Parents want something that gets a child of four and up to copy letters and simple pictures without a screen. We need a talking tabletop robot that reads a picture card held in front of it, says what it sees, and then writes or draws it on paper with an ordinary felt pen while the child watches. It should look like a friendly character, and a child who can't read must be able to start and stop it.

It works indoors on a table, on a sheet of A4, without a mains lead. Children will grab it while it moves, so whatever reaches over the paper must give way unharmed and go back without tools. We sell online. The robot travels by parcel, and one that arrives broken or draws crooked lines comes back to us.

| Need | Target or limit |
|---|---|
| Yearly volume | 30,000 |
| Space on the table at rest | 250 × 250 mm, 190 mm high |
| Mass | 800 g at most |
| Drawing area | at least 90 × 80 mm |
| Pens to be held | 7 to 10 mm across, about 145 mm long, up to 10 g |
| Pen speed | at least 50 mm/s |
| A closed shape meets itself within | 1 mm |
| Pen clear of the paper between strokes | at least 3 mm |
| Nib force on the paper | 0.3 N at most |
| Sideways push or pull at which moving parts give way | under 15 N |
| Use on one charge | 4 h at 2.4 W average |
| Charging | USB-C, 5 V |
| Drop in its box | 1 m, no damage |
| Toy safety | EN 71-1, EN IEC 62115 |

## Design

**Reaching the paper past a face**

The robot has to look at a card and then draw in front of the child, so the face and the drawing area share one side. A gantry would be accurate, but its frame must be larger than 90 × 80 mm and lie on the sheet, hiding the drawing. An arm from the body leaves the paper open.

A simple two-joint arm needs a motor at the elbow. A small geared stepper weighs 41 g, and 128 mm out it would add 0.4 N × 156 mm, or about 63 N mm, to whatever lifts the pen. It would also need a wire along an arm that children pull at. I keep both motors in the body and use a parallelogram: a 128 mm front crank, a 116 mm rear crank, a link as long as the front crank, and a forearm that runs from the far hub through the elbow to the pen, 85 mm beyond.

Two shafts side by side would also work, but then at most one crank turns about the body's axis, and a round guard can't follow both. With the cranks coaxial, one slot serves both, and a guard of 58.8 mm radius stands behind it, 1.8 mm inside the slot's rims at rest. The price is height: the motors face each other 33 mm apart and fill the barrel from 24.5 to 95.5 mm above the table. The eye sits above the slot, centred at 109 mm.

With 46 to 140° between the cranks the pen works from about 91 to 200 mm from the axis. That holds a field 100 wide and 90 deep, starting 100 mm in front of the axis. At rest the arm swings to the right, out of the eye's view.

**What presses on the nib**

A lift at the pen would again need a wire through the arm, so the whole drive tilts. Both crank motors sit in a cradle on a 3 mm steel pin, 28 mm behind the axis. Two degrees of tilt raise the pen 128 × tan 2° = 4.5 mm at the near edge of the field, and more further out. The slot must allow for this: at its front the 6 mm high stub rises 4 mm at the full 2.4°, so its top is 7 mm above the middle of an 18 mm slot, which has 9, and 7.8 beside its round end.

Left alone, the drive leans on the pen. With the pen 100 mm in front, the weight gives about 88 N mm at the hinge, or 88/128 = 0.7 N on the nib, over twice the limit. A spring takes part of this, but the weight moment changes as the arm moves, so a fixed spring is wrong nearly everywhere. I stand the spring on a lever that a third stepper raises with a face cam. The controller turns the cam to leave 0.15 N wherever the pen is; turned further, the spring lifts the cradle, or the lever's tip does where the arm weighs most. The load at the cam is at most 116 N mm / 43 mm = 2.7 N. On a 20° slope at 11 mm radius this takes 11 N mm, plus about 6 of friction, and the motor gives 30. The cam is acetal, because it slides under the ABS lever.

The low nib force also saves the crank drives. Drag is 0.15 N × 0.4 × 128 mm = 8 N mm. Cheap gears have play, and one degree is 2.2 mm at the elbow, so a torsion spring on each crank holds the teeth on one flank. Wound 270° at rest, 0.6 mm wire gives 12 N mm, more than the drag, and 17 at the far end of travel. The motor then needs 17 + 8 = 25 N mm of its 30. At 0.3 N on the nib it would need 32, more than it has at drawing speed.

Each inner crank sits on its motor's shaft and in a 10 × 15 × 4 ball bearing, and a 3 mm pin between the two steadies both. One moulding serves as both inner cranks, turned over.

**An arm that comes off in the hand**

If the arm were screwed on, 15 N down on the elbow would put 15 × 73 = 1,095 N mm on the stub where a coring hole weakens it. With about 26 mm³ of section modulus left, that is 42 MPa, which is about where ABS yields. So each outer crank is held by two ring magnets, 2.4 mm apart behind plastic walls, which draw it onto a short three-sided nose. I estimate the pull at 5.2 N. On a seat of about 7 mm radius that is 36 N mm, so some 0.8 N sideways at the elbow tips the crank off. The motor at its 34 N mm limit, with the spring's 17 behind it, pushes there with 51/128 = 0.4 N, so the robot doesn't shed its own arm when something blocks the elbow. The flanks slope at 25° so they don't lock, and being drawn tight they leave no play. The flats don't let a crank seat upside down, and the front and rear pairs have opposite poles outward, so a child can't swap the cranks.

Play in the three hubs shows in the lines. A plain moulded fit has 0.2 mm of play; over a 9 mm sleeve and 66 mm down to the paper this is 1.5 mm, over the limit by itself. I use turned brass bushes in reamed sleeves with 0.03 mm, which leaves 0.2 mm. The pen stands in a 120° vee and a thumbscrew holds it, so round pens from 7 to 10 mm fit without adapters.

**Making and wiring it**

At 30,000 a year the plastic pieces are injection moulded, nearly all in ABS, with 2.2 mm walls outside and 2 mm plates inside. The eye's window and diffuser are polycarbonate, clear and opal. Feet and button pad are die cut from EPDM, the seals and the cell's pad from foam. Springs are stainless steel and the boards FR4. Steppers, bearings, magnets, camera, speaker and cell are bought.

Running 4 h at 2.4 W takes 9.6 Wh, which is one 18650 cell of 3.7 V and 2.6 Ah. It lies low at the back beside a USB-C charge board. The motor leads end on a board in the base, and one 15-way harness climbs to the main board in the head, on the left where no crank sweeps. The button on top wakes the robot; pressed while it draws, it cuts all three drives.

The body parts at the slot's mid-height. The complete drive, stubs and all, drops into the base, and the head comes down over it on four screws from below. The arm goes on last. To change the cell, one takes off the head, unplugs it and lifts the drive out by four screws, which a driver reaches through holes in the cradle and its cover. That is a workshop job, not one for a parent.

**Against the brief**

- **Space:** met, about 213 × 217 mm with the arm parked and 168.5 mm high.
- **Mass:** estimated at 580 g, to be weighed.
- **Drawing area:** met, 100 × 90 mm, with all four corners inside both cranks' travel.
- **Pens:** met for weight, since 10 g instead of the drawn 6 g adds only 0.04 N to the 0.15 N at the nib, and for size with round pens; a hexagonal one fits up to about 9 mm across its flats, and for 10 mm the ring's 11.6 mm bore must be widened. The nut is glued into its pocket, because with the thumbscrew right out it would fall from there if the arm is turned over.
- **Speed:** met by calculation. At 60°/s the slowest direction in the field gives 89 × 0.72 = 64 mm/s.
- **Closing within 1 mm:** to be tested. A half step is 0.2 mm at the elbow and the hub adds 0.2, which leaves little for bending; how far stubs and rods bend under the drag is still to be worked out. There is no encoder, so a blocked crank draws wrongly until the next homing, which the controller must therefore do before every picture.
- **Pen lift:** met, 4.5 mm at the nearest point of the field.
- **Nib force:** set to 0.15 N, to be tested with real springs and hinge friction.
- **Giving way:** missed for a push straight inward along a crank, which doesn't release it and goes into the drive. Otherwise to be tested; both couplings pulled straight out need about 10 N. Before release each coupling needs a sprung way inward that yields below 15 N and adds no play to the lines. The model still lacks this sprung way.
- **Running time:** 9.6 Wh / 2.4 W = 4.0 h with no reserve for an ageing cell, to be tested. An aged cell will fall short, so the robot needs one of higher capacity, which the 18650 size allows.
- **Charging:** met, USB-C at 5 V.
- **Boxed drop and toy safety:** to be tested, above all that no magnet can come out. The arm can be packed beside the body, so it puts no lever on the shafts.
- **Volume:** not shown yet. Moulding suits 30,000 a year, but cavities, cycle times and assembly time have to be worked out; tooling is not costed.
- **Reading and naming cards:** to be tested with real cards, camera and speaker.

The crank drives' margin, 25 of 30 N mm, is the one I would watch first. The 5 left, or about 3 with a 10 g pen, must also overcome friction in hubs and bearings and set the arm moving, and that sum is due before release.

design.py (build123d, millimetres) builds the pieces and their assembly, and ends with product, the parts list, where each made piece names the folder of its shop programs. Its other words: bodies: what moves as one, the first standing still; joins: how the copies of a body hold; joints: a tree, each at 0 in the pose drawn; after: joints that move first; holds_by: the pair that keeps a setting, or hand, or load; flexible: thin and springy; stops: copies that meet at the end of a range; loops: pins that close a linkage; followers: pushed along until they touch; springs: their two ends; cables: drawn only; order: each copy with the way it comes from, and how far; show: about six seconds of the product at work; comes_out: pulls right out; yearly: how many are made in a year; spec: the ratings, loads, sizes and flows of such a product; drives: what moves each axis; tools: tool points with their payload. Part 1 of 3:

FILE: design.py
"""Drawing and writing robot: a barrel with one eye, and a parallelogram arm on two coaxial cranks that a cam tilts to lift the pen."""
import math

from build123d import *


# Mouldings in general
WALL = 2.2  # hood and base
PLATE = 2  # inner mouldings
RIB = 1.3
DRAFT = 1
FINE_DRAFT = 0.7  # ribs, bosses and bores
PIN_DRAFT = 0.6  # holes for tapping screws
LEAD_IN = 0.4
CORNER = 0.9  # inside radius where two walls meet
GATE_ROOM = 0.6  # left free over a gate's vestige
PLAY = 0.2  # on the diameter of a moulded running fit
RUNNING, TIGHT = 0.03, 0.04  # on the diameter: play in a reamed hole, and the grip of a press fit

# Tapping screws: thread, pilot hole, clearance hole, boss
SMALL, SMALL_PILOT, SMALL_CLEAR, SMALL_BOSS = 2.2, 1.7, 2.4, 4.6
CASE, CASE_PILOT, CASE_CLEAR, CASE_BOSS = 2.9, 2.3, 3.2, 6
LARGE, LARGE_PILOT, LARGE_BOSS = 3.5, 2.8, 7
SHORT_SCREW, LONG_SCREW, SUNK_HEAD = 6.5, 9.5, 3.8  # the last is the head of ISO 7050 ST2.2
BOSS_ROOT = 0.5  # fillet
GUSSET_L, POST_WALL = 5, 1.2
NEST_D, NEST_H = 8.8, 1.5  # ring that locates a plate on a boss

# Body
BODY_R = 68.5  # at the seam
SEAM_Z = 60
BASE_Z = 0.5  # underside of the base
BASE_R = 59.8  # standing face
BELLY = (66, 30)  # radius and height of the base's bulge
BASE_EDGE = 1
SHOULDER = (63.8, 152)  # corner of the hood's wall and roof
ROOF = (48, 159.8)
CROWN = (31.8, 162.5)  # edge of the button's opening
SHOULDER_EDGE = 7
CROWN_COLLAR_Z = 158.5
LIP_T, LIP_H, LIP_GAP, LIP_FROM = 1, 2.5, 0.2, 101  # half lap at the seam
FLOOR_Z = BASE_Z + WALL

# Arm slot and its rims
SLOT_H = 18
SLOT_X = 3  # centre of the round ends
RIM_T = 2.2
RIM_IN, RIM_OUT = 60.6, 68.8
RIM_TAB_H, RIM_TAB_T, RIM_TAB_ARC, RIM_TABS = 3, 1.5, 12, (-60, 0, 60)

# Screw pillars, feet and sockets in the base
PILLAR_R, PILLAR_ANGLES = 48.5, (125, 162, -162, -125)
PILLAR_TOP, PILLAR_WALL, WELL_D = 70, 1.7, 6.6
FOOT_D, FOOT_T, FOOT_X, FOOT_Y = 12, 1.5, 39, 29
USB_WINDOW = (13, 7.5)  # clears the grip of a USB-C plug
CHARGE_LAMP_X, CHARGE_LAMP_HOLE, CHARGE_LAMP_H = 11.5, 3.2, 2  # for a 3 mm LED that lies on the charge board
GRILLE_HOLE, GRILLE_PITCH, GRILLE_RINGS = 2.6, 4, 4

# Button
BUTTON_R = 31.3
BUTTON_TOP, BUTTON_CORNER_Z, BUTTON_EDGE = 168.5, 166.8, 3.2
BUTTON_WALL = 2.2
BUTTON_FLANGE = (33.5, 1.6)  # radius, thickness
BUTTON_STROKE, BUTTON_GAP = 1, 0.3  # the switch makes at 0.55, and a rubber pad takes the rest
BUTTON_PAD_D, BUTTON_PAD_T = 6, 1.5
STEM_W, STEM_SHOULDER, STEM_RIB_L, STEM_RIB_T = 6, 10.4, 48, 1.5
BUTTON_SEAT_Z = 162  # for its spring
BUTTON_SPRING = dict(wire=0.6, outer=12.4, active_coils=3, free_length=14)

# Eye; its pieces have z outward, measured from the body's axis
EYE_Z = 109
EYE_R = 27.5
EARS = (65.5, 17)
EYE_FACE = 71.5
EYE_BACK = 50
EYE_WALL, EYE_GAP, EYE_SEAM, EYE_EDGE = 1.8, 0.3, 0.2, 0.8
WINDOW_D, WINDOW_SUNK = 25.2, 1
WINDOW_SKIRT_D, WINDOW_T, WINDOW_FACE_T = 29.8, 1.5, 1.9
DIFFUSER_T, LENS_SEAL = 1.2, (11, 5, 1.5)  # black foam ring: outside, hole, thickness
BEZEL_POST_X, BEZEL_LIP = 27, (1.2, 2.5, 120)  # lip: thickness, height, arc
TONGUE_W, TONGUE_L, TONGUE_Y, TONGUE_SCREW = 28, 15, 20, (8.5, 40)
CAMERA_Z, CAMERA_SCREW_Y, CAMERA_BOARD, CAMERA_LENS = 56.5, 9.5, (14, 24, 1), (8, 11)
CAMERA_WAY, LAMP_WAY, LAMP_LEAD_Y = (19, 6.5), (11, 6), -18  # openings for the plugs
EYE_BOARD_R, EYE_BOARD_Z, EYE_BOARD_SCREW_X, EYE_BOARD_HOLE = 22.5, 62.5, 18.5, 9

# Head frame, speaker and boards
DECK_R, DECK_Z = 57, 142
DECK_SCREW, DECK_WINDOW_D, DECK_WINDOWS = (40, 30), 24, ((-28, 0), (28, 0), (0, -23), (0, 23))
DECK_RIB_H, DECK_RIB_T, DECK_RIM_H, DECK_RIM_ARC = 9, 1.6, 6, 130
SLEEVE_D, SLEEVE_FOOT, SLEEVE_TOP = 10, 138.5, 156
LEG_WALL, LEG_BORE, LEG_TIP_H = 1.5, 5.4, 9
SPEAKER_Z, SPEAKER_Y = 113, 55
BAFFLE_W, BAFFLE_HOLE = 44, 34.8
CLAMP_T, CLAMP_EAR_T, CLAMP_SCREW = 3, 1.6, 24
SEAL_D, SEAL_T, SEAL_GAP = 40.8, 1.5, 1  # foam ring, squeezed by a third
BOARD_T = 1.6
MAIN_BOARD, MAIN_SCREW, MAIN_Z = (70, 64), (31, 28), 125.6
BUTTON_BOARD, BUTTON_SCREW_X, BUTTON_BOARD_Z, BUTTON_LEAD_Y = (28, 20), 10, 132.4, 7
CHARGE_OUTLINE = ((-8, 35.5), (28, 35.5), (28, 50), (9, 57), (-8, 57))
CHARGE_Z, CHARGE_SCREWS, USB_Y = 9, ((-4.5, 38.7), (24, 47)), 57.5
MOTOR_BOARD, MOTOR_BOARD_X, MOTOR_BOARD_Z, MOTOR_BOARD_SCREWS = (14.5, 67), -33, 52, ((-36, -20.5), (-36, 20.5))
# JST sockets: ways, pitch, length over the outer pins, width, height, height with the plug, pin row off the middle
XH2, XH5 = [(ways, 2.5, 4.9, 5.75, 7, 9.8, 0.5) for ways in (2, 5)]
PH2, PH3, PH4, PH8, PH15 = [(ways, 2, 3.9, 4.5, 6, 8, 0.55) for ways in (2, 3, 4, 8, 15)]
ZH2 = (2, 1.5, 3, 3.5, 4.5, 5.6, 0.45)
SOCKET_WALL, SOCKET_FLOOR, PLUG_GRIP = 0.6, 1.5, 0.04
# on the main board, seen from its parts side: x, y, turn
MAIN_SOCKETS = {"head": (-30.5, 0, 90), "speaker": (12, -28, 0), "button": (22, -28, 0), "camera": (0, 28, 0), "lamp": (18, 28, 0)}
CHARGE_SOCKETS = {"cell": (21, 39.2, 0), "output": (-4.6, 45.5, 90)}
MOTOR_BOARD_SOCKETS = {"supply": (-29.5, 26, 270), "front": (-29.5, 8.5, 270), "rear": (-29.5, -8.5, 270), "lift": (-29.5, -25.5, 270), "base": (-37, 0, 270)}

# Cell
CELL_D, CELL_L, CELL_PLAY = 18.4, 68, 0.6  # protected 18650
CELL_X, CELL_Y, CELL_Z = -23, 24, 12.9
SADDLE_X, SADDLE_W = (-7, 29), 21.4
CELL_PAD, CELL_PAD_CORNER = (40, 12, 3), 2

# Chassis, hinge and pen lift
CHASSIS_Z, CHASSIS_RIB_H = 24, 3
CHASSIS_X, CHASSIS_Y, CHASSIS_NOTCH = (-21, 40), (-48, 44), (-6, 27, 35)
CHASSIS_EAR = (-40.5, 25.5)  # outer corner of the two ears under the motor board
MOTOR_BAY = (7, 15.5)  # end and half width of the notch into which the lower crank motor dips
CHASSIS_SCREWS = ((-12, -38.5), (33, -38.5), (-12, 38.5), (33, 38.5))
ACCESS_D = 6.5  # holes in the cradle for the driver
HINGE_Y, HINGE_Z, HINGE_X, HINGE_SPAN = 28, 36, -17.5, 60
PIN_D, HINGE_PIN_L = 3, 65  # ISO 2338
RETAINER_D, RETAINER_H, RETAINER_T = 9.7, 1.3, 0.2  # push-on washer for a 3 mm pin
LUG_T, LUG_W, TOWER_W, LUG_END, LUG_RIB_L = 3, 14, 9, 4.5, 8
LIMIT_AT, LIMIT_SLOT, LIMIT_SHOULDER_D = (0, -40), (6.4, 5.4), 7.4  # post that bounds the cradle's tilt and takes a knock from the side
TILT_DOWN, TILT_UP = 1, 2.4
CAM_AT = (20, -26)
CAM_R, CAM_Z, CAM_SKIRT_Z, CAM_WALL = 13.5, 36.5, 28, 1.8
CAM_SLOPE, CAM_TRACK_R, CAM_HUB_D, CAM_HUB_Z = 20, 11, 9.4, 2.6
CAM_TURN, CAM_DROP = 90, 4  # from the parked pose: up until the pen is lifted, and down to its home post
CAM_LUG, CAM_LUG_ANGLE = (4, 2.4, 3), 45
FOLLOWER_D, STOP_POST_D = 4, 3
LEVER_T, LEVER_DEPTH, LEVER_BOSS, LEVER_GAP = 4, 2.5, (7, 18), 4.3  # the gap is that of its tip under the cradle
RELIEF_ARM, RELIEF_Z, RELIEF_PEG = 30, 29.5, (4.6, 3)  # the spring stands on the lever, so far from the hinge
RELIEF_SPRING = dict(wire=0.5, outer=6, active_coils=4.5, free_length=15.4)

# Cradle, whose round wall is the guard behind the slot
GUARD_R = 58.8
GUARD_SILL_Z = 55.8
GUARD_END_X = -2
GUARD_WALL, GUARD_HEAD_Z = 1.4, 65.3
CRADLE_BACK_X = -18
MOTOR_GAP = 16.5  # from the cranks' plane to each motor's face
MOTOR_BOSS_H = 9
COVER_SCREWS = [(-9.5, y) for y in (-48, -28, 28, 48)]
JOURNAL_D, BEARING_D, BEARING_H, BEARING_RING_T = 10, 15, 4, 0.8  # ball bearing 6700
SEAT_D, SEAT_H, SEAT_STEP, SEAT_LAND, CRANK_HUB_D = 18.4, 6.3, 0.5, 2.9, 11.4  # collar round it, step under its outer ring, the journal's straight land, hub on its inner ring
CENTRE_PIN_L, CENTRE_PIN_SWELL, THRUST_D = 12, 0.1, 6  # ISO 8745
TORSION_WIRE, TORSION_R, TORSION_PITCH, TORSION_COILS, TORSION_PRELOAD = 0.6, 10.2, 0.65, 7, 270  # springs against gear play, 12 to 17 N mm
HOOK_D, HOOK_H, CRANK_HOOK_R, PLATE_HOOK = 2.5, 6.3, 25, (15.5, 215)  # pegs for their legs; the last by radius and angle
PARK_R, PARK_ANGLE = 20, 0.5  # peg that holds a wound spring's leg, so far past its place, until the crank takes it over
FRONT_HOME, REAR_HOME = 2, 1.3  # from the parked pose to the stops
HOME_R, HOME_RIB_L, HOME_GAP = 34, 12, 0.8  # the front crank's stop, and its gap under the rear crank
CRADLE_Z, COVER_Z = SEAM_Z - MOTOR_GAP, SEAM_Z + MOTOR_GAP

# Inner cranks and couplings; x runs out from the body's axis
STUB_W, STUB_H, STUB_EDGE = 6.5, 6, 0.3
NECK_R, STUB_CORE_L = 10.5, 19
KEEL_Z, KEEL_X = -7.7, (27, 56)  # its depth, and where it starts to rise and runs out
KEEL_TAIL, TAIL_T = 11, 2.6  # behind the hub
STUB_HOLE, STUB_HOLES, STUB_SKIN = 2.7, (9, 5.8, 9), 1.6  # cored holes: first, pitch, count
COLLAR_X, COLLAR_D, COLLAR_T, COUPLING_GAP = 78.2, 15.3, 3, 0.3
SOCKET_STEPS = ((17.5, 86.3), (15.5, 94))  # diameter, and where it ends
CHIN_L, CHIN_ARC = 3, 76  # lip under the collar
TAPER_D = (12, 7.6)
MAGNET_D, MAGNET_HOLE, MAGNET_T, MAGNET_COVER = 10, 3, 3, 1.1
MAGNET_CAP_ROOM = 11  # counterbore round the magnet's cap, which clears its gate
PLUG_D, PLUG_FLATS, PLUG_L = 12.4, 10.4, 2
NOSE_R, NOSE_CONE, NOSE_FLAT, NOSE_FLANK = 7.5, 10, 7.1, 25  # at its root: radius and its slope, three flats and theirs
SOCKET_CORE = (9, 3.8)  # ring cored out behind the outer crank's magnet

# Arm
FRONT_CRANK, REAR_CRANK, PEN_REACH = 128, 116, 85
FRONT_ANGLE, REAR_ANGLE = 2.5, 87.5  # the parked pose, from +x
ROD_D, ROD_END_D = 8.8, 7.6
FOREARM_Z, LINK_Z = 65.8, 70.8
HUB_D, HUB_H, HUB_EDGE, HUB_GAP = 17.5, 14.5, 0.7, 0.2
HUB_TOP = 4.7  # above the upper rod's axis
ELBOW_SPLIT_Z, FAR_SPLIT_Z = 64, 70.5
CAP_D = 14
CAP_T, CAP_H, CAP_PLAY = 1.1, 2.7, 0.15
CAP_LEDGE_D, CAP_GATE_R, CAP_GATE_RIB = 12.2, 5.2, 1  # inside of the ledge that seats it; the rib that takes its gate, by radius and width
HUB_BORE, HUB_SLEEVE_D, HUB_SLEEVE_L, HUB_WALL = 6.5, 9.4, 9, 1.8
POST_D, BUSH_EDGE, END_PLAY = 4.5, 0.2, 0.2  # greased
HUB_SCREW = (2.2, 8, 8, 1.8)  # thread, length, washer head, its height
CORE_W, CORE_SKIN = 4, 2.3  # pockets under the rods

# Pen clamp and pen
RING_D, RING_H, RING_TOP, RING_EDGE = 15.6, 11, 4, 0.5
RING_BORE = 11.6
VEE_APEX, VEE_ANGLE, VEE_LEAD_IN = 5.4, 120, 1.5  # seat for pens of 7 to 10
BLOCK_W, BLOCK_L = 12, 13.5
NUT_AF, NUT_T, NUT_Y = 5.5, 2.4, 10.9  # ISO 4032 M3
BOLT_D, BOLT_L, BOLT_HEAD, BOLT_PITCH = 3, 14, 2, 0.5  # ISO 4017 M3
KNOB_D, KNOB_T, KNOB_EDGE, KNOB_NECK = 11.5, 5, 1.9, (5, 1)
PEN_AF, PEN_L = 7, 145  # it stands plumb in its vee, without a lean
PEN_NIB, PEN_CONE, PEN_PLUG = (2.1, 5.5), (3.5, 5.6, 20.5), (6, 7.5)

# Geared stepper with a 28 mm can
MOTOR_CAN, MOTOR_CAN_H, MOTOR_OFFSET = 28, 19, 8
MOTOR_EAR_PITCH, MOTOR_WIDTH, MOTOR_EAR_W, MOTOR_EAR_T, MOTOR_HOLE = 35, 42, 7, 0.8, 4.2
MOTOR_PILOT, MOTOR_PILOT_H = 9, 1.5
SHAFT_D, SHAFT_L, SHAFT_FLATS, SHAFT_FLATS_L = 5, 10, 3, 6
SHAFT_ENTRY, CRUSH_RIB_D, CRUSH = 0.1, 0.6, 0.05  # play at the moulded socket's mouth; its ribs, and their bite there
SHAFT_ROOM = 0.5  # left free in an inner crank over the shaft's shoulder, so that the crank seats on its bearing alone
MOTOR_BOX_W, MOTOR_BOX_OUT, MOTOR_LEAD_Z = 14.6, 17, 15

# Loudspeaker and tactile switch
SPEAKER_D, SPEAKER_H, SPEAKER_RIM, SPEAKER_RIM_H, SPEAKER_SHEET = 40, 5.5, 2.6, 0.7, 0.5
SPEAKER_TRAY, SPEAKER_FLOOR, SPEAKER_CUP, SPEAKER_VENT = 3, 32.6, 17, 3.5
SWITCH_W, SWITCH_H, SWITCH_BODY_H, SWITCH_PLUNGER, SWITCH_TRAVEL = 6, 5, 3.5, 3.5, 0.25

LOW = (Align.CENTER, Align.CENTER, Align.MIN)
HIGH = (Align.CENTER, Align.CENTER, Align.MAX)
OVER, OUTWARD = Rot(180, 0, 0), Rot(0, 90, 0)


def sin(angle):
    return math.sin(math.radians(angle))


def cos(angle):
    return math.cos(math.radians(angle))


def polar(radius, angle):
    return radius * cos(angle), radius * sin(angle)


def lean(height, draft=FINE_DRAFT):
    """How far a drafted wall of that height leans."""
    return abs(height) * sin(draft) / cos(draft)


def corners(x, y):
    return [(sx * x, sy * y) for sx in (-1, 1) for sy in (-1, 1)]


# Sizes that follow from those above
PILLARS = [polar(PILLAR_R, angle) for angle in PILLAR_ANGLES]
MOTOR_SCREWS = [(-MOTOR_OFFSET, side * MOTOR_EAR_PITCH / 2) for side in (-1, 1)]
CHASSIS_TOP, DECK_TOP = CHASSIS_Z + PLATE, DECK_Z + PLATE
LUG_X = (HINGE_X + LUG_T / 2, HINGE_X + HINGE_SPAN - LUG_T / 2)
TOWER_X = (LUG_X[0] + LUG_T + PLAY, LUG_X[1] - LUG_T - PLAY)
LIMIT_TOP = CRADLE_Z + PLATE + lean(HINGE_Y - LIMIT_AT[1] + HUB_SCREW[2] / 2, TILT_UP)
CAM_ANGLE = -CAM_TURN / 2  # its uphill side, in the parked pose
LEVER_L = HINGE_Y - CAM_AT[1] - CAM_TRACK_R
FOLLOWER_Z = CAM_Z - lean(CAM_TRACK_R * sin(CAM_ANGLE), CAM_SLOPE) + FOLLOWER_D / 2 / cos(CAM_SLOPE)  # centre of the lever's ball end
RELIEF_AT = (CAM_AT[0], HINGE_Y - RELIEF_ARM)
BEARING_Z = PLATE + SEAT_STEP - MOTOR_GAP  # from the cranks' plane
KEEL_W = STUB_W - 2 * STUB_EDGE
NOSE_END = PLUG_L + MAGNET_T + MAGNET_COVER  # from the collar's back
SOCKET_X, MAGNET_CAP_X = COLLAR_X + COLLAR_T + COUPLING_GAP, COLLAR_X + NOSE_END + PLAY
WINDOW_BACK, LENS_TOP = EYE_FACE - WINDOW_SUNK - WINDOW_FACE_T, CAMERA_Z + CAMERA_LENS[1]
USB_Z = CHARGE_Z + BOARD_T + 1.6
STEM_Z = BUTTON_BOARD_Z + BOARD_T + SWITCH_H + BUTTON_GAP + BUTTON_PAD_T
SPRING_SEAT_Z = DECK_TOP + DECK_RIB_H
BAFFLE_Y = SPEAKER_Y - SPEAKER_RIM_H - SPEAKER_SHEET
CLAMP_SEAT_Y = SPEAKER_Y + CLAMP_T - CLAMP_EAR_T
TONGUE_HALF = PLATE / 2 - lean(EYE_BACK - TONGUE_SCREW[1])  # at its screws
BUSH_D, BUSH_L = HUB_BORE - RUNNING, HUB_SLEEVE_L + END_PLAY
BUSH_BORE = POST_D + 2 * lean(HUB_SLEEVE_L, PIN_DRAFT) - TIGHT  # at its foot
BUSH_Z = HUB_TOP - CAP_H - GATE_ROOM - HUB_SLEEVE_L  # its foot, from the upper rod's axis
CLAMP_Z = RING_TOP - RING_H / 2
PEN_OFFSET = VEE_APEX - PEN_AF / 2 - lean(PEN_AF / 2 / math.sqrt(3), 90 - VEE_ANGLE / 2)


# ---------------------------------------------------------------- features that many pieces share

def turned(*points, arc=360):
    """A solid about z from the corners (radius, z) of its section; a third number rounds that corner."""
    with BuildPart() as body:
        with BuildSketch(Plane.XZ.rotated((0, 0, -arc / 2 if arc < 360 else 0))) as section:
            Polygon(*[point[:2] for point in points], align=None)
            for point in points:
                if len(point) == 3:
                    fillet(section.vertices().sort_by_distance((*point[:2], 0))[0], point[2])
        revolve(axis=Axis.Z, revolution_arc=arc)
    return body.part


def boss(d, root, tip, draft=FINE_DRAFT):
    """A round boss, d across at its tip."""
    return turned((0, root), (d / 2 + lean(tip - root, draft), root), (d / 2, tip), (0, tip))


def peg(d, root, tip):
    """A boss with a lead-in at its tip."""
    step = math.copysign(LEAD_IN, root - tip)
    return turned((0, root), (d / 2 + lean(tip - root), root), (d / 2, tip + step), (d / 2 - LEAD_IN, tip), (0, tip))


def bore(d, mouth, end, lead=0.3, draft=0):
    """A pin-cored hole with a lead-in at its mouth."""
    step = math.copysign(lead, end - mouth)
    return turned((0, mouth - step), (d / 2 + 2 * lead, mouth - step), (d / 2, mouth + step), (d / 2 - lean(end - mouth, draft), end), (0, end))


def pilot_hole(d, mouth, end):
    """A drafted hole for a tapping screw, d across where its thread bites."""
    return bore(d + 2 * lean(SHORT_SCREW / 2, PIN_DRAFT), mouth, end, draft=PIN_DRAFT)


def screw_boss(d, pilot, root, tip, floor=None):
    """A boss with a filleted root and its pilot hole, which runs down to the wall or to that floor."""
    r, sunk = d / 2 + lean(tip - root), root + math.copysign(BOSS_ROOT, root - tip)
    add(turned((0, sunk), (r + BOSS_ROOT + 0.1, sunk), (r + BOSS_ROOT + 0.1, root), (r, root, BOSS_ROOT), (d / 2, tip), (0, tip)))
    add(pilot_hole(pilot, tip, root if floor is None else floor), mode=Mode.SUBTRACT)


def cored_post(d, pilot, under, tip, depth):
    """A tall screw boss on a plate, cored from the plate's underside up toward its pilot hole."""
    screw_boss(d, pilot, under + PLATE, tip, tip - depth)
    add(boss(d - 2 * POST_WALL, under, tip - depth - RIB), mode=Mode.SUBTRACT)


def sunk_hole(face, way):
    """Countersunk hole for a small screw through a magnet's cover; way: +1 if the cover lies above that face."""
    r, head = SMALL_CLEAR / 2, SUNK_HEAD / 2
    return turned((0, face), (head, face), (r, face + way * (head - r)), (r, face + way * MAGNET_COVER), (0, face + way * MAGNET_COVER))


def gusset(root, tip, start, length=GUSSET_L):
    """A triangular rib along x that props what stands within that radius."""
    with BuildPart() as rib:
        with BuildSketch(Plane.XY.offset(root)):
            with Locations((start - LEAD_IN, 0)):
                Rectangle(length + LEAD_IN, RIB + lean(tip - root), align=(Align.MIN, Align.CENTER))
        extrude(amount=tip - root, taper=FINE_DRAFT)
        with BuildSketch(Plane.XZ):
            Polygon((start, tip), (start + length, root + math.copysign(RIB, tip - root)), (start + length, tip), align=None)
        extrude(amount=RIB, both=True, mode=Mode.SUBTRACT)
    return rib.part


def nest(face):
    """A ring under a plate that centres it on a screw boss."""
    inner, tip = (CASE_BOSS + PLAY) / 2, face - NEST_H
    return turned((inner, face), (NEST_D / 2, face), (NEST_D / 2, tip), (inner + 0.3, tip), (inner, tip + 0.3))


def shaft_socket(face, mouth):
    """Room for the stepper's 5 mm shaft with two flats, whose motor has its face at that height."""
    flats = face + SHAFT_L - SHAFT_FLATS_L
    with BuildPart() as room:
        with BuildSketch(Plane.XY.offset(flats)):
            Circle((SHAFT_D + SHAFT_ENTRY) / 2)
            Rectangle(2 * SHAFT_D, SHAFT_FLATS + SHAFT_ENTRY, mode=Mode.INTERSECT)
        extrude(amount=SHAFT_FLATS_L + 0.2, taper=PIN_DRAFT)
        with Locations(*corners(SHAFT_D / 5, (SHAFT_FLATS + CRUSH_RIB_D) / 2 - CRUSH)):  # ribs that the flats crush, by 0.25 in all at the shaft's end
            add(boss(CRUSH_RIB_D, flats + SHAFT_FLATS_L + 0.2, flats), mode=Mode.SUBTRACT)
        add(bore(SHAFT_D + PLAY, mouth, flats, draft=PIN_DRAFT))
    return room.part


def motor_seat(face, way, at=(0, 0)):
    """Bosses and pilot bore for a stepper that sits on that face of a plate; way: +1 if the plate lies above it."""
    with Locations(*[(at[0] + x, at[1] + y) for x, y in MOTOR_SCREWS]):
        add(boss(LARGE_BOSS, face + way * PLATE, face + way * MOTOR_BOSS_H))
        add(pilot_hole(LARGE_PILOT, face, face + way * MOTOR_BOSS_H), mode=Mode.SUBTRACT)
    with Locations(at):
        add(bore(MOTOR_PILOT + PLAY, face, face + way * PLATE), mode=Mode.SUBTRACT)


# ---------------------------------------------------------------- body

def hood_body(inset=0):
    """The hood's skin, or with an inset the room under it."""
    foot, corner = (BODY_R - inset, SEAM_Z), (SHOULDER[0] - inset, SHOULDER[1] - 0.63 * inset)
    roof, crown = (ROOF[0], ROOF[1] - 1.05 * inset), (CROWN[0], CROWN[1] - inset)
    with BuildPart() as body:
        with BuildSketch(Plane.XZ) as section:
            with BuildLine():
                Polyline(crown, (0, crown[1]), (0, SEAM_Z), foot, corner)
                ThreePointArc(corner, roof, crown)
            make_face()
            fillet(section.vertices().sort_by_distance((*corner, 0))[0], SHOULDER_EDGE - inset)
        revolve(axis=Axis.Z)
    return body.part


def base_body(inset=0):
    """The base's skin, or with an inset the room in it."""
    corner, top = (BASE_R - 0.75 * inset, BASE_Z + inset), (BODY_R - inset, SEAM_Z)
    with BuildPart() as body:
        with BuildSketch(Plane.XZ) as section:
            with BuildLine():
                Polyline(top, (0, SEAM_Z), (0, corner[1]), corner)
                ThreePointArc(corner, (BELLY[0] - inset, BELLY[1]), top)
            make_face()
            fillet(section.vertices().sort_by_distance((*corner, 0))[0], BASE_EDGE)
        revolve(axis=Axis.Z)
    return body.part


def slot_body(height):
    """The round-ended slot that runs from under the eye round the right side to the back."""
    with BuildPart() as body:
        with BuildSketch(Plane.XZ):
            with Locations((SLOT_X + BODY_R, SEAM_Z)):
                SlotCenterToCenter(2 * BODY_R, height)
        extrude(amount=2 * BODY_R, both=True)
    return body.part


def eye_body(inset, front, back):
    """The eye's outline, a disc with two ears, drafted toward the back."""
    with BuildPart() as body:
        add(turned((0, front), (EYE_R - inset, front), (EYE_R - inset - lean(front - back), back), (0, back)))
        with BuildSketch(Plane.XY.offset(front)):
            RectangleRounded(EARS[0] - 2 * inset, EARS[1] - 2 * inset, EYE_EDGE + 0.4)
        extrude(amount=back - front, taper=FINE_DRAFT)
    return body.part


EYE = Location((0, 0, EYE_Z), (90, 0, 0))
REAR = Plane.XZ.rotated((0, 0, 180))  # looks out of the back


def eye_opening():
    return EYE * eye_body(-EYE_GAP, EYE_FACE, EYE_BACK)


def grille_holes():
    """Rings of holes over the speaker."""
    with BuildPart() as holes:
        with BuildSketch(REAR.offset(BODY_R)):
            with Locations((0, SPEAKER_Z)):
                Circle(GRILLE_HOLE / 2)
                for ring in range(1, GRILLE_RINGS + 1):
                    with PolarLocations(ring * GRILLE_PITCH, 6 * ring):
                        Circle(GRILLE_HOLE / 2)
        extrude(amount=SPEAKER_Y + CLAMP_T - BODY_R)
    return holes.part


def charging_openings():
    """The window for the plug, and beside it the hole for the charge lamp."""
    with BuildPart() as openings:
        with BuildSketch(REAR.offset(BODY_R)):
            with Locations((0, USB_Z)):
                RectangleRounded(*USB_WINDOW, 2.5)
        extrude(amount=USB_Y - BODY_R, taper=FINE_DRAFT)
        with Locations(Location((CHARGE_LAMP_X, 0, CHARGE_Z + BOARD_T + CHARGE_LAMP_H), (-90, 0, 0))):
            add(boss(CHARGE_LAMP_HOLE, BODY_R, USB_Y))
    return openings.part


def make_hood():
    lap = BODY_R - WALL + LIP_T + LIP_GAP
    with BuildPart() as hood:
        add(hood_body())
        add(hood_body(WALL), mode=Mode.SUBTRACT)
        # collar round the button, and its opening
        add(turned((0, CROWN_COLLAR_Z), (CROWN[0] + PLATE, CROWN_COLLAR_Z), (CROWN[0] + PLATE + 0.1, CROWN[1] - WALL / 2), (0, CROWN[1] - WALL / 2)))
        add(turned((0, CROWN_COLLAR_Z), (CROWN[0] + LEAD_IN, CROWN_COLLAR_Z), (CROWN[0] - 0.1, CROWN_COLLAR_Z + LEAD_IN), (CROWN[0], CROWN[1]), (0, CROWN[1])), mode=Mode.SUBTRACT)
        # rebate for the base's lip
        add(turned((0, SEAM_Z), (lap, SEAM_Z), (lap - 0.1, SEAM_Z + LIP_H + PLAY), (0, SEAM_Z + LIP_H + PLAY)), mode=Mode.SUBTRACT)
        add(slot_body(SLOT_H + 2 * RIM_T), mode=Mode.SUBTRACT)
        add(eye_opening(), mode=Mode.SUBTRACT)
        add(grille_holes(), mode=Mode.SUBTRACT)
        with Locations(*corners(*DECK_SCREW)):  # bosses for the head frame
            add(boss(CASE_BOSS, ROOF[1] - WALL, DECK_TOP))
            add(pilot_hole(CASE_PILOT, DECK_TOP, ROOF[1] - 1.5 * WALL), mode=Mode.SUBTRACT)
    return hood.part


def pillar_body(inset=0):
    """A screw pillar of the base, or with an inset the well in it."""
    top, r = PILLAR_TOP - inset * PLATE / PILLAR_WALL, WELL_D / 2 + PILLAR_WALL - inset
    return turned((0, BASE_Z), (r + lean(top - BASE_Z, DRAFT), BASE_Z), (r, top), (0, top))


def make_base():
    inner, seat = BODY_R - WALL, (CASE_BOSS + PLAY) / 2
    stops, stop_top = (CELL_X - CELL_PLAY - RIB / 2, CELL_X + CELL_L + CELL_PLAY + RIB / 2), CELL_Z - 2
    with BuildPart() as base:
        add(base_body())
        add(base_body(WALL), mode=Mode.SUBTRACT)
        # lip at the seam
        with Locations(Rot(0, 0, 180)):
            add(turned((inner, SEAM_Z), (inner + LIP_T, SEAM_Z), (inner + LIP_T - 0.1, SEAM_Z + LIP_H - 0.3), (inner + LIP_T - LEAD_IN, SEAM_Z + LIP_H), (inner, SEAM_Z + LIP_H), arc=360 - 2 * LIP_FROM))
        add(slot_body(SLOT_H + 2 * RIM_T), mode=Mode.SUBTRACT)
        add(charging_openings(), mode=Mode.SUBTRACT)
        with Locations(*PILLARS):  # screw wells, with a seat for the head frame's legs
            add(pillar_body())
            add(pillar_body(PILLAR_WALL), mode=Mode.SUBTRACT)
            add(turned((seat, PILLAR_TOP), (seat + NEST_H, PILLAR_TOP), (seat + NEST_H, PILLAR_TOP + NEST_H), (seat + LEAD_IN, PILLAR_TOP + NEST_H), (seat, PILLAR_TOP + NEST_H - LEAD_IN)))
            add(bore(CASE_CLEAR, PILLAR_TOP - PLATE, PILLAR_TOP), mode=Mode.SUBTRACT)
        for places, d, pilot, top in ((CHASSIS_SCREWS, CASE_BOSS, CASE_PILOT, CHASSIS_Z), (CHARGE_SCREWS, SMALL_BOSS, SMALL_PILOT, CHARGE_Z)):
            with Locations(*places):
                screw_boss(d, pilot, FLOOR_Z, top)
        for x, y in CHASSIS_SCREWS:
            with Locations(Location((x, y, 0), 0 if x > 0 else 180), Location((x, y, 0), math.copysign(90, y))):
                add(gusset(FLOOR_Z, CHASSIS_Z - 2 * NEST_H - 1, CASE_BOSS / 2))
        # saddles and end stops for the cell, a rest under the socket
        with BuildSketch(Plane.XY.offset(FLOOR_Z)):
            with Locations(*[(x, CELL_Y) for x in SADDLE_X]):
                Rectangle(RIB, SADDLE_W)
            with Locations(*[(x, CELL_Y) for x in stops]):
                Rectangle(RIB, CELL_D / 2)
        extrude(amount=stop_top - FLOOR_Z, taper=FINE_DRAFT)
        with Locations(*[Location((x, CELL_Y + side * CELL_D / 6, 0), turn) for x, turn in zip(stops, (180, 0)) for side in (-1, 1)]):
            add(gusset(FLOOR_Z, stop_top, RIB / 2 - 0.1))
        with Locations((CELL_X + CELL_L / 2, CELL_Y, CELL_Z)):
            Cylinder(CELL_D / 2, CELL_L, rotation=(0, 90, 0), mode=Mode.SUBTRACT)
        with BuildSketch(Plane.XY.offset(FLOOR_Z)):
            with Locations((0, USB_Y - 3)):
                Rectangle(5, RIB)
        extrude(amount=CHARGE_Z - FLOOR_Z, taper=FINE_DRAFT)
        with BuildSketch(Plane.XY.offset(FLOOR_Z)):  # rests under the motor board's posts
            with Locations(*MOTOR_BOARD_SCREWS):
                Rectangle(CASE_BOSS, RIB + lean(CHASSIS_Z))
        extrude(amount=CHASSIS_Z - FLOOR_Z, taper=FINE_DRAFT)
        with Locations(*corners(FOOT_X, FOOT_Y)):  # recesses for the feet
            Cylinder(FOOT_D / 2 + PLAY, FOOT_T, align=LOW, mode=Mode.SUBTRACT)
    return base.part


def make_slot_rim():
    """Lines the lower half of the slot; the same moulding, turned over, lines the upper half."""
    sill, under = SEAM_Z - SLOT_H / 2, SEAM_Z - SLOT_H / 2 - RIM_T
    top, tab = SEAM_Z - 0.05, BODY_R - WALL - 0.8
    with BuildPart() as rim:
        add(turned((RIM_IN, top), (RIM_OUT, top), (RIM_OUT - 0.6, under), (RIM_IN + 0.2, under)))
        add(slot_body(SLOT_H + 2 * RIM_T), mode=Mode.INTERSECT)
        add(slot_body(SLOT_H), mode=Mode.SUBTRACT)
        with Locations(*[Rot(0, 0, angle) for angle in RIM_TABS]):  # tabs behind the shell's wall
            add(turned((tab, under), (tab - LEAD_IN, under - RIM_TAB_H), (tab - RIM_TAB_T, under - RIM_TAB_H), (tab - RIM_TAB_T - 0.1, under), arc=RIM_TAB_ARC))
    return rim.part


def button_body(inset=0):
    foot = CROWN_COLLAR_Z - BUTTON_FLANGE[1]
    r, top, corner_z = BUTTON_R - inset, BUTTON_TOP - inset, BUTTON_CORNER_Z - inset
    with BuildPart() as body:
        with BuildSketch(Plane.XZ) as section:
            with BuildLine():
                Polyline((0, top), (0, foot), (r + lean(corner_z - foot, DRAFT), foot), (r, corner_z))
                TangentArc((0, top), (r, corner_z), tangent=(1, 0))
            make_face()
            fillet(section.vertices().sort_by_distance((r, corner_z, 0))[0], BUTTON_EDGE - inset)
        revolve(axis=Axis.Z)
    return body.part


def make_button():
    root = BUTTON_TOP - BUTTON_WALL + 0.4
    with BuildPart() as button:
        add(button_body())
        with Locations((0, 0, CROWN_COLLAR_Z)):  # flange under the hood's collar
            Cylinder(*BUTTON_FLANGE, align=HIGH)
        add(button_body(BUTTON_WALL), mode=Mode.SUBTRACT)
        # crossed ribs: the spring's seat, the shoulder that stops on the sleeve, the stem
        for length, end in ((STEM_RIB_L, BUTTON_SEAT_Z), (STEM_SHOULDER, SLEEVE_TOP + BUTTON_STROKE), (STEM_W + 2 * lean(root - STEM_Z), STEM_Z)):
            for turn in (0, 90):
                with BuildSketch(Plane.XY.offset(root)):
                    Rectangle(length, STEM_RIB_T, rotation=turn)
                extrude(amount=end - root, taper=FINE_DRAFT)
        chamfer(button.edges().group_by(Axis.Z)[0].filter_by(lambda edge: math.hypot(edge.center().X, edge.center().Y) > STEM_W / 2 - 0.1), LEAD_IN)
    return button.part


def make_button_pad():
    with BuildPart() as pad:
        Cylinder(BUTTON_PAD_D / 2, BUTTON_PAD_T, align=LOW)
    return pad.part


def make_foot():
    with BuildPart() as foot:
        Cylinder(FOOT_D / 2, FOOT_T, align=LOW)
    return foot.part


# ---------------------------------------------------------------- eye

def make_eye_housing():
    front, floor = EYE_FACE - PLATE - EYE_SEAM, EYE_BACK + PLATE
    with BuildPart() as housing:
        add(eye_body(0, front, EYE_BACK))
        fillet(housing.edges().group_by(Axis.Z)[0], CORNER)  # inside the hood
        add(eye_body(EYE_WALL, front, floor), mode=Mode.SUBTRACT)
        fillet(housing.faces().filter_by(Plane.XY).sort_by(Axis.Z)[1].edges(), CORNER)
        # bosses for the camera and the lamp board
        for places, top in (([(0, side * CAMERA_SCREW_Y) for side in (-1, 1)], CAMERA_Z), ([(side * EYE_BOARD_SCREW_X, 0) for side in (-1, 1)], EYE_BOARD_Z)):
            with Locations(*places):
                screw_boss(SMALL_BOSS, SMALL_PILOT, floor, top, EYE_BACK)
        with Locations((-BEZEL_POST_X, 0), (BEZEL_POST_X, 0)):
            add(bore(SMALL_CLEAR, EYE_BACK, floor), mode=Mode.SUBTRACT)
        with BuildSketch(Plane.XY.offset(EYE_BACK)):  # ways for the two plugs
            RectangleRounded(*CAMERA_WAY, 1)
            with Locations((0, LAMP_LEAD_Y)):
                RectangleRounded(*LAMP_WAY, 1)
        extrude(amount=PLATE, mode=Mode.SUBTRACT)
        with BuildSketch(Plane.XY.offset(EYE_BACK)):  # tongue that is screwed under the head frame
            with Locations((0, TONGUE_Y)):
                Rectangle(TONGUE_W, PLATE)
        extrude(amount=-TONGUE_L, taper=FINE_DRAFT)
        fillet(housing.edges().filter_by(Axis.X).filter_by(lambda edge: math.isclose(edge.length, TONGUE_W)), CORNER)
        chamfer(housing.edges().group_by(Axis.Z)[0].filter_by(Axis.Y), PLATE)
        add(tongue_holes(), mode=Mode.SUBTRACT)
    return housing.part


def tongue_holes():
    with BuildPart() as holes:
        with Locations(*[(side * TONGUE_SCREW[0], TONGUE_Y, TONGUE_SCREW[1]) for side in (-1, 1)]):
            Cylinder(CASE_CLEAR / 2, 2 * PLATE, rotation=(90, 0, 0))
    return holes.part


def make_eye_bezel():
    back, (lip_t, lip_h, lip_arc) = EYE_FACE - PLATE, BEZEL_LIP
    lip = EYE_R - EYE_WALL - PLAY / 2
    with BuildPart() as bezel:
        with BuildSketch(Plane.XY.offset(back)):
            Circle(EYE_R)
            RectangleRounded(*EARS, EYE_EDGE + 0.4)
        extrude(amount=PLATE)
        fillet(bezel.edges().group_by(Axis.Z)[-1], EYE_EDGE)
        add(bore(WINDOW_D + 2 * PLAY, EYE_FACE, back), mode=Mode.SUBTRACT)
        with Locations(Rot(0, 0, 90), Rot(0, 0, -90)):  # lips that enter the housing
            add(turned((lip, back), (lip, back - lip_h + LEAD_IN), (lip - 0.3, back - lip_h), (lip - lip_t, back - lip_h), (lip - lip_t, back), arc=lip_arc))
        with Locations((-BEZEL_POST_X, 0), (BEZEL_POST_X, 0)):
            screw_boss(SMALL_BOSS, SMALL_PILOT, back, EYE_BACK + PLATE)
    return bezel.part


def make_eye_window():
    """Clear and polished; its skirt stands on the lamp board round the diffuser."""
    foot, shoulder, face = EYE_BOARD_Z + BOARD_T, EYE_FACE - PLATE, EYE_FACE - WINDOW_SUNK
    r, skirt, draft = WINDOW_D / 2, WINDOW_SKIRT_D / 2, lean(shoulder - foot, DRAFT)
    with BuildPart() as window:
        add(turned((0, face), (r, face, 0.5), (r, shoulder), (skirt, shoulder), (skirt + draft, foot), (skirt + draft - WINDOW_T, foot), (skirt - WINDOW_T, WINDOW_BACK, 1), (0, WINDOW_BACK)))
    return window.part


def make_eye_diffuser():
    """An opal cup over the LEDs that makes the eye glow."""
    foot, under = EYE_BOARD_Z + BOARD_T, LENS_TOP - DIFFUSER_T
    r, hole, draft = WINDOW_SKIRT_D / 2 - WINDOW_T - GATE_ROOM, CAMERA_LENS[0] / 2 + PLAY, lean(LENS_TOP - foot, DRAFT)
    with BuildPart() as diffuser:
        add(turned((hole, LENS_TOP), (r, LENS_TOP, 1), (r + draft, foot), (r + draft - DIFFUSER_T, foot), (r - DIFFUSER_T, under, 0.4), (hole, under)))
    return diffuser.part


def make_lens_seal():
    """Squeezed between lens barrel and window, it keeps the lamp's light out of the lens."""
    d, hole, thickness = LENS_SEAL
    with BuildPart() as seal:
        Cylinder(d / 2, thickness, align=LOW)
        Cylinder(hole / 2, thickness, align=LOW, mode=Mode.SUBTRACT)
    return seal.part


# ---------------------------------------------------------------- arm

def stub_holes():
    """The holes that core an inner crank's arm, and the pilot hole for the screw in its end."""
    first, pitch, count = STUB_HOLES
    with BuildPart() as holes:
        for x in [first + k * pitch for k in range(count)]:
            rise = max(0, x - KEEL_X[0]) / (KEEL_X[1] - KEEL_X[0]) * (-KEEL_Z - STUB_H / 2)
            with Locations((x, 0)):
                add(boss(STUB_HOLE, STUB_H / 2, KEEL_Z + rise + STUB_SKIN))
    return holes.part, OUTWARD * pilot_hole(SMALL_PILOT, COLLAR_X + PLUG_L, COLLAR_X + PLUG_L - STUB_CORE_L)


def plug_body():
    """The stub's end, with two flats that clock the collar, or its room in the collar."""
    with BuildPart() as plug:
        with BuildSketch():
            Circle(PLUG_D / 2)
            Rectangle(PLUG_FLATS, 2 * PLUG_D, mode=Mode.INTERSECT)
        extrude(amount=PLUG_L, taper=FINE_DRAFT)
    return plug.part


def make_inner_crank():
    """Lies along x with its journal below; the same moulding, turned over, is the upper crank. Only the stub shows."""
    foot, shoulder, top, under = BEARING_Z - PLAY, BEARING_Z + BEARING_H, -2 * PLAY, -STUB_H / 2
    r, hub, tip = (JOURNAL_D + TIGHT) / 2, CRANK_HUB_D / 2, KEEL_Z - HOOK_H
    with BuildPart() as crank:
        add(turned((0, foot), (r - LEAD_IN, foot), (r, shoulder - SEAT_LAND), (r, shoulder), (hub, shoulder), (hub + lean(shoulder), top), (THRUST_D / 2, top), (THRUST_D / 2, -PLAY / 2), (0, -PLAY / 2)))
        with BuildSketch(Plane.XZ):  # the arm, with a neck that passes under the other crank
            Polygon((THRUST_D / 2 + 1, under), (COLLAR_X, under), (COLLAR_X, STUB_H / 2), (NECK_R + 1, STUB_H / 2), (NECK_R, top), (THRUST_D / 2 + 1, top), align=None)
        extrude(amount=STUB_W / 2, both=True)
        chamfer(crank.edges().filter_by(Axis.X).filter_by(lambda edge: edge.length > GUARD_R), STUB_EDGE)
        with BuildSketch(Plane.XY.offset(under)):  # keel against bending and twist
            Rectangle(KEEL_X[1], KEEL_W, align=(Align.MIN, Align.CENTER))
        extrude(amount=KEEL_Z - under, taper=FINE_DRAFT)
        with BuildSketch(Plane.XY.offset(top)):  # its tail: the two keep the spring's coils on their collar
            with Locations((-THRUST_D / 2 - 1, 0)):
                Rectangle(KEEL_TAIL - THRUST_D / 2 - 1, TAIL_T, align=(Align.MAX, Align.CENTER))
        extrude(amount=KEEL_Z - top, taper=FINE_DRAFT)
        with BuildSketch(Plane.XZ):
            Polygon((KEEL_X[0], KEEL_Z), (KEEL_X[1], KEEL_Z), (KEEL_X[1], under), align=None)
        extrude(amount=STUB_W, both=True, mode=Mode.SUBTRACT)
        with Locations(Pos(COLLAR_X, 0, 0) * OUTWARD):
            add(plug_body())
        chamfer(crank.edges().group_by(Axis.X)[-1], STUB_EDGE)
        with Locations((CRANK_HOOK_R, 0)):  # peg for the torsion spring's leg; it ends less than a wire's thickness from the plate
            add(peg(HOOK_D - 2 * lean(HOOK_H), KEEL_Z, tip))
        add(stub_holes(), mode=Mode.SUBTRACT)
        add(shaft_socket(SHAFT_ROOM - MOTOR_GAP, foot), mode=Mode.SUBTRACT)
        add(bore(PIN_D + RUNNING, -PLAY / 2, SHAFT_L + SHAFT_ROOM - MOTOR_GAP + PLAY), mode=Mode.SUBTRACT)  # reamed
    return crank.part


def nose_body(play=0):
    """The collar's short nose, with one of its three flats below; with play, its room in the outer crank..
    The magnets draw the crank tight on the flats, which are too steep to lock: a push from any side tips it off."""
    r, end = NOSE_R + play, NOSE_END + play
    with BuildPart() as nose:
        add(turned((0, COLLAR_T), (r, COLLAR_T), (r - lean(end - COLLAR_T, NOSE_CONE), end), (0, end)))
        with BuildSketch(Plane.XY.offset(COLLAR_T)):
            RegularPolygon(NOSE_FLAT, 3, major_radius=False, rotation=180)
        extrude(amount=end - COLLAR_T, taper=NOSE_FLANK, mode=Mode.INTERSECT)
    return nose.part

def make_coupling_collar():
    """z runs out along the crank. One screw holds it and its ring magnet on the stub."""
    with BuildPart() as collar:
        Cylinder(COLLAR_D / 2, COLLAR_T, align=LOW)
        chamfer(collar.edges().group_by(Axis.Z)[0], STUB_EDGE)
        split(bisect_by=Plane.YZ.offset(NOSE_FLAT), keep=Keep.BOTTOM)  # flat for the gate, which the crank's lip covers
        add(nose_body())
        add(plug_body(), mode=Mode.SUBTRACT)
        add(boss(MAGNET_D + PLAY / 2, PLUG_L, PLUG_L + MAGNET_T), mode=Mode.SUBTRACT)
        add(sunk_hole(NOSE_END, -1), mode=Mode.SUBTRACT)
    return collar.part


def make_magnet_cap():
    with BuildPart() as cap:
        Cylinder(MAGNET_D / 2, MAGNET_COVER, align=LOW)
        add(sunk_hole(0, 1), mode=Mode.SUBTRACT)
    return cap.part


def coupling_room():
    """The outer crank's socket for nose, magnet cap, magnet and screw."""
    (core_d, core_l), stem, floor = SOCKET_CORE, SMALL_BOSS / 2, MAGNET_CAP_X + MAGNET_COVER + MAGNET_T
    with BuildPart() as room:
        with Locations(Pos(COLLAR_X, 0, 0) * OUTWARD):
            add(nose_body(PLAY))
        with Locations(OUTWARD):
            add(boss(MAGNET_CAP_ROOM, MAGNET_CAP_X, MAGNET_CAP_X + MAGNET_COVER))
            add(boss(MAGNET_D + PLAY / 2, MAGNET_CAP_X, floor))
            add(turned((stem, floor), (core_d / 2, floor), (core_d / 2 - lean(core_l, DRAFT), floor + core_l), (stem + lean(core_l, DRAFT), floor + core_l)))
            add(pilot_hole(SMALL_PILOT, floor, MAGNET_CAP_X + LONG_SCREW + 1))
    return room.part


def hub_cup(bottom, rim, upper):
    """Lower half of a hub: a cup with a post for the bush. upper: the height of the axis of the rod that turns on it."""
    r, floor = HUB_D / 2, upper + BUSH_Z
    top = floor + BUSH_L - PLAY  # the screw's head bears on the bush
    add(turned((0, bottom), (r - lean(bottom), bottom, LEAD_IN), (r, 0), (r - lean(rim), rim), (0, rim)))
    add(turned((0, rim), (r - HUB_WALL + LEAD_IN, rim), (r - HUB_WALL, rim - LEAD_IN), (r - HUB_WALL - lean(rim - floor), floor, CORNER), (0, floor)), mode=Mode.SUBTRACT)
    if floor - bottom > 2 * PLATE:  # the tall cup is cored from below
        core, roof = r - HUB_WALL - 0.1, floor - PLATE - 0.2
        add(turned((0, bottom), (core + lean(roof - bottom), bottom), (core, roof, CORNER), (0, roof)), mode=Mode.SUBTRACT)
    add(boss(POST_D, floor, top, PIN_DRAFT))
    add(pilot_hole(SMALL_PILOT, top, floor), mode=Mode.SUBTRACT)


def make_hub_bush():
    """Bored to the taper of a hub's post, pressed on it and clamped by its screw."""
    with BuildPart() as bush:
        Cylinder(BUSH_D / 2, BUSH_L, align=LOW)
        chamfer(bush.edges().filter_by(GeomType.CIRCLE), BUSH_EDGE)
        add(bore(BUSH_BORE, 0, BUSH_L, lead=BUSH_EDGE, draft=PIN_DRAFT), mode=Mode.SUBTRACT)
    return bush.part


def hub_head(under):
    """Upper half of a hub: a sleeve that runs on the bush, and a recess for the screw, with a ledge for the cap."""
    r, ledge, sleeve = HUB_D / 2, HUB_TOP - CAP_H, HUB_SLEEVE_D / 2
    seat = ledge - GATE_ROOM
    end = BUSH_Z
    add(boss(HUB_D + 0.6, -ROD_D, under), mode=Mode.SUBTRACT)  # the rod clears the cup
    add(turned((0, end), (sleeve - LEAD_IN, end), (sleeve, end + LEAD_IN), (sleeve + lean(under - end), under), (r, under), (r, 0), (r - lean(HUB_TOP), HUB_TOP, HUB_EDGE), (0, HUB_TOP)))
    add(bore(CAP_D + CAP_PLAY, HUB_TOP, ledge, lead=0.2, draft=FINE_DRAFT), mode=Mode.SUBTRACT)
    add(boss(CAP_LEDGE_D, ledge, seat), mode=Mode.SUBTRACT)
    add(bore(HUB_BORE, end, seat), mode=Mode.SUBTRACT)  # reamed


def core_rod(start, end, count, d, width=CORE_W):
    """Pockets in the underside of a rod, with ribs between them."""
    pitch = (end - start + RIB) / count
    with BuildPart() as pockets:
        with BuildSketch(Plane.XY.offset(-TAPER_D[0] / 2)):
            with Locations(*[(start + (k + 0.5) * pitch - RIB / 2, 0) for k in range(count)]):
                RectangleRounded(pitch - RIB, width, 1)
        extrude(amount=TAPER_D[0] / 2 + d / 2 - CORE_SKIN, taper=FINE_DRAFT)
    add(pockets.part, mode=Mode.SUBTRACT)


def crank_pockets(length):
    """Round holes that core the tapered rod of an outer crank from below."""
    start, end = SOCKET_STEPS[1][1], length - HUB_D / 2
    count = round((end - start - RIB) / (CORE_W + RIB + 1))
    with BuildPart() as pockets:
        for k in range(count):
            share = (k + 0.5) / count
            d = TAPER_D[0] + share * (TAPER_D[1] - TAPER_D[0])
            with Locations((start + RIB + share * (end - start - 2 * RIB), 0)):
                add(boss(min(CORE_W, d - 2 * CORE_SKIN), -TAPER_D[0] / 2, d / 2 - CORE_SKIN))
    return pockets.part


def outer_crank(length, split_z, upper_z):
    (ring_d, ring_end), (neck_d, neck_end) = SOCKET_STEPS
    hub, chin = length - HUB_D / 2, COLLAR_D / 2 + PLAY
    with BuildPart() as crank:
        with Locations(OUTWARD):  # coupling steps and tapered rod, and the lip that reaches back under the collar
            add(turned((0, SOCKET_X), (ring_d / 2, SOCKET_X), (ring_d / 2, ring_end, LEAD_IN), (neck_d / 2, ring_end), (neck_d / 2, neck_end, 0.6), (TAPER_D[0] / 2, neck_end), (TAPER_D[1] / 2, hub), (TAPER_D[1] / 2, hub + PLATE), (0, hub + PLATE)))
            add(turned((chin, SOCKET_X), (ring_d / 2, SOCKET_X), (ring_d / 2, SOCKET_X - CHIN_L, STUB_EDGE), (chin, SOCKET_X - CHIN_L), arc=CHIN_ARC))
        add(coupling_room(), mode=Mode.SUBTRACT)
        add(crank_pockets(length), mode=Mode.SUBTRACT)
        with Locations((length, 0)):
            hub_cup(FOREARM_Z + HUB_TOP - HUB_H - SEAM_Z, split_z - HUB_GAP / 2 - SEAM_Z, upper_z - SEAM_Z)
    return crank.part


def make_front_crank():
    return outer_crank(FRONT_CRANK, ELBOW_SPLIT_Z, FOREARM_Z)


def make_rear_crank():
    return outer_crank(REAR_CRANK, FAR_SPLIT_Z, LINK_Z)


def make_link():
    with BuildPart() as link:
        with Locations((FRONT_CRANK / 2, 0)):
            Cylinder(ROD_D / 2, FRONT_CRANK - HUB_D / 2, rotation=(0, 90, 0))
        with Locations((0, 0), (FRONT_CRANK, 0)):
            hub_head(FAR_SPLIT_Z + HUB_GAP / 2 - LINK_Z)
        core_rod(HUB_D / 2 + PLATE, FRONT_CRANK - HUB_D / 2 - PLATE, 4, ROD_D)
    return link.part


def thumbscrew_hole():
    with BuildPart() as hole:
        with Locations(Location((-PEN_REACH, 0, CLAMP_Z), (90, 0, 0))):
            add(bore(BOLT_D + PLAY, BLOCK_L + 0.1, RING_BORE / 2 - 1))
    return hole.part


def pen_bore():
    """Drafted both ways from the parting; the vee that seats the pen, opposite the screw, stays straight."""
    r, under = RING_BORE / 2, RING_TOP - RING_H
    drop = VEE_APEX - lean(RING_BORE, 90 - VEE_ANGLE / 2)
    with BuildPart() as room:
        with BuildSketch(Plane.XY.offset(under)):
            Polygon((0, VEE_APEX), (-RING_BORE, drop), (-RING_BORE, -RING_BORE), (RING_BORE, -RING_BORE), (RING_BORE, drop), align=None)
        extrude(amount=RING_H - VEE_LEAD_IN)
        extrude(room.faces().sort_by(Axis.Z)[-1], amount=VEE_LEAD_IN, taper=-45)
        add(turned((0, under), (r + lean(under), under), (r, 0), (r + lean(RING_TOP), RING_TOP), (0, RING_TOP)), mode=Mode.INTERSECT)
    return room.part


def nut_pocket():
    """A drafted slot with a pointed floor, into which the M3 nut drops."""
    slot = NUT_AF + PLAY
    flank, depth = lean(slot / 2, 30), RING_TOP - CLAMP_Z
    with BuildPart() as room:
        with BuildSketch(Plane.XY.offset(RING_TOP)):
            with Locations((0, (NUT_T + PLAY) / 2 - NUT_Y)):
                Rectangle(slot + 2 * lean(depth), NUT_T + PLAY + 2 * lean(depth + 2 * flank))
        extrude(amount=-depth - 2 * flank, taper=FINE_DRAFT)
        with BuildSketch(Plane.XZ):
            with Locations((0, CLAMP_Z)):
                Polygon((0, -2 * flank), (slot, 0), (slot, RING_H), (-slot, RING_H), (-slot, 0), align=None)
        extrude(amount=BLOCK_L, mode=Mode.INTERSECT)
    return room.part


def make_forearm():
    """The elbow is its origin; the far hub lies toward +x and the pen ring toward -x."""
    ring_end = RING_D / 2 - PEN_REACH
    with BuildPart() as forearm:
        with Locations(Rot(0, 90, 0)):
            add(turned((0, ring_end - PLATE), (ROD_END_D / 2, ring_end - PLATE), (ROD_D / 2, 0), (ROD_D / 2, REAR_CRANK - HUB_D / 4), (0, REAR_CRANK - HUB_D / 4)))
        hub_head(ELBOW_SPLIT_Z + HUB_GAP / 2 - FOREARM_Z)
        with Locations((REAR_CRANK, 0)):
            hub_cup(LINK_Z + HUB_TOP - HUB_H - FOREARM_Z, FAR_SPLIT_Z - HUB_GAP / 2 - FOREARM_Z, LINK_Z - FOREARM_Z)
        for height in (RING_TOP, RING_TOP - RING_H):  # pen ring and nut block, drafted from the parting
            with Locations((-PEN_REACH, 0)):
                add(turned((0, 0), (RING_D / 2, 0), (RING_D / 2 - lean(height), height, RING_EDGE), (0, height)))
            with BuildSketch():
                with Locations((-PEN_REACH, -BLOCK_L / 2)):
                    RectangleRounded(BLOCK_W, BLOCK_L, 0.8)
            extrude(amount=height, taper=FINE_DRAFT)
        with Locations((-PEN_REACH, 0)):
            add(pen_bore(), mode=Mode.SUBTRACT)
            add(nut_pocket(), mode=Mode.SUBTRACT)
        add(thumbscrew_hole(), mode=Mode.SUBTRACT)
        core_rod(HUB_D / 2 + PLATE, REAR_CRANK - HUB_D / 2 - 1, 4, ROD_D)
        core_rod(ring_end + 1, -HUB_D / 2 - PLATE, 10, ROD_END_D + 0.4, width=CORE_W - 0.4)  # short, so that the pen can't twist the rod
    return forearm.part


def make_hub_cap():
    r, foot = CAP_D / 2, CAP_D / 2 - lean(CAP_H)
    with BuildPart() as cap:
        add(turned((0, 0), (r - 0.2, 0), (r, -0.2), (foot, 0.3 - CAP_H), (foot - 0.3, -CAP_H), (r - CAP_T, -CAP_H), (r - CAP_T, -CAP_T), (0, -CAP_T)))
        with BuildSketch(Plane.XY.offset(-CAP_T)):  # the gate's rib ends inside the hub's ledge, over free room
            with Locations((CAP_GATE_R + CAP_GATE_RIB / 2, 0)):
                SlotOverall(2 * CAP_GATE_RIB, CAP_GATE_RIB)
        extrude(amount=CAP_T - CAP_H)
    return cap.part


def make_thumbscrew_knob():
    """Moulded over the head of the bolt."""
    r, low, (neck_d, neck_l) = KNOB_D / 2, (BOLT_HEAD - KNOB_T) / 2, KNOB_NECK
    with BuildPart() as knob:
        add(turned((0, low - neck_l), (neck_d / 2, low - neck_l), (neck_d / 2, low), (r, low, KNOB_EDGE), (r, low + KNOB_T, KNOB_EDGE), (0, low + KNOB_T)))
        add(make_bolt(), mode=Mode.SUBTRACT)
    return knob.part


# ---------------------------------------------------------------- inside

def hinge_ears(places, root, width, hole):
    """Two round-topped ears from a plate at that height to past the hinge, each propped by two ribs on its inner side, drilled and reamed in line."""
    reach = HINGE_Z - root + math.copysign(LUG_END, HINGE_Z - root)
    with BuildPart() as ear:
        with BuildSketch(Plane.XY.offset(root)):
            Rectangle(LUG_T + 2 * lean(HINGE_Z - root), width)
        extrude(amount=reach, taper=FINE_DRAFT)
        fillet(ear.edges().filter_by(Axis.X).group_by(Axis.Z)[-1 if reach > 0 else 0], LUG_END - 1)
        with Locations((0, 1 - width / 2), (0, width / 2 - 1)):
            add(gusset(root, HINGE_Z, LUG_T / 2, LUG_RIB_L))
        with Locations(Pos(0, 0, HINGE_Z) * OUTWARD):
            add(bore(hole, -LUG_T / 2, LUG_T / 2 + PLAY), mode=Mode.SUBTRACT)
    with Locations(*[Location((x, HINGE_Y, 0), turn) for x, turn in zip(places, (0, 180))]):
        add(ear.part)
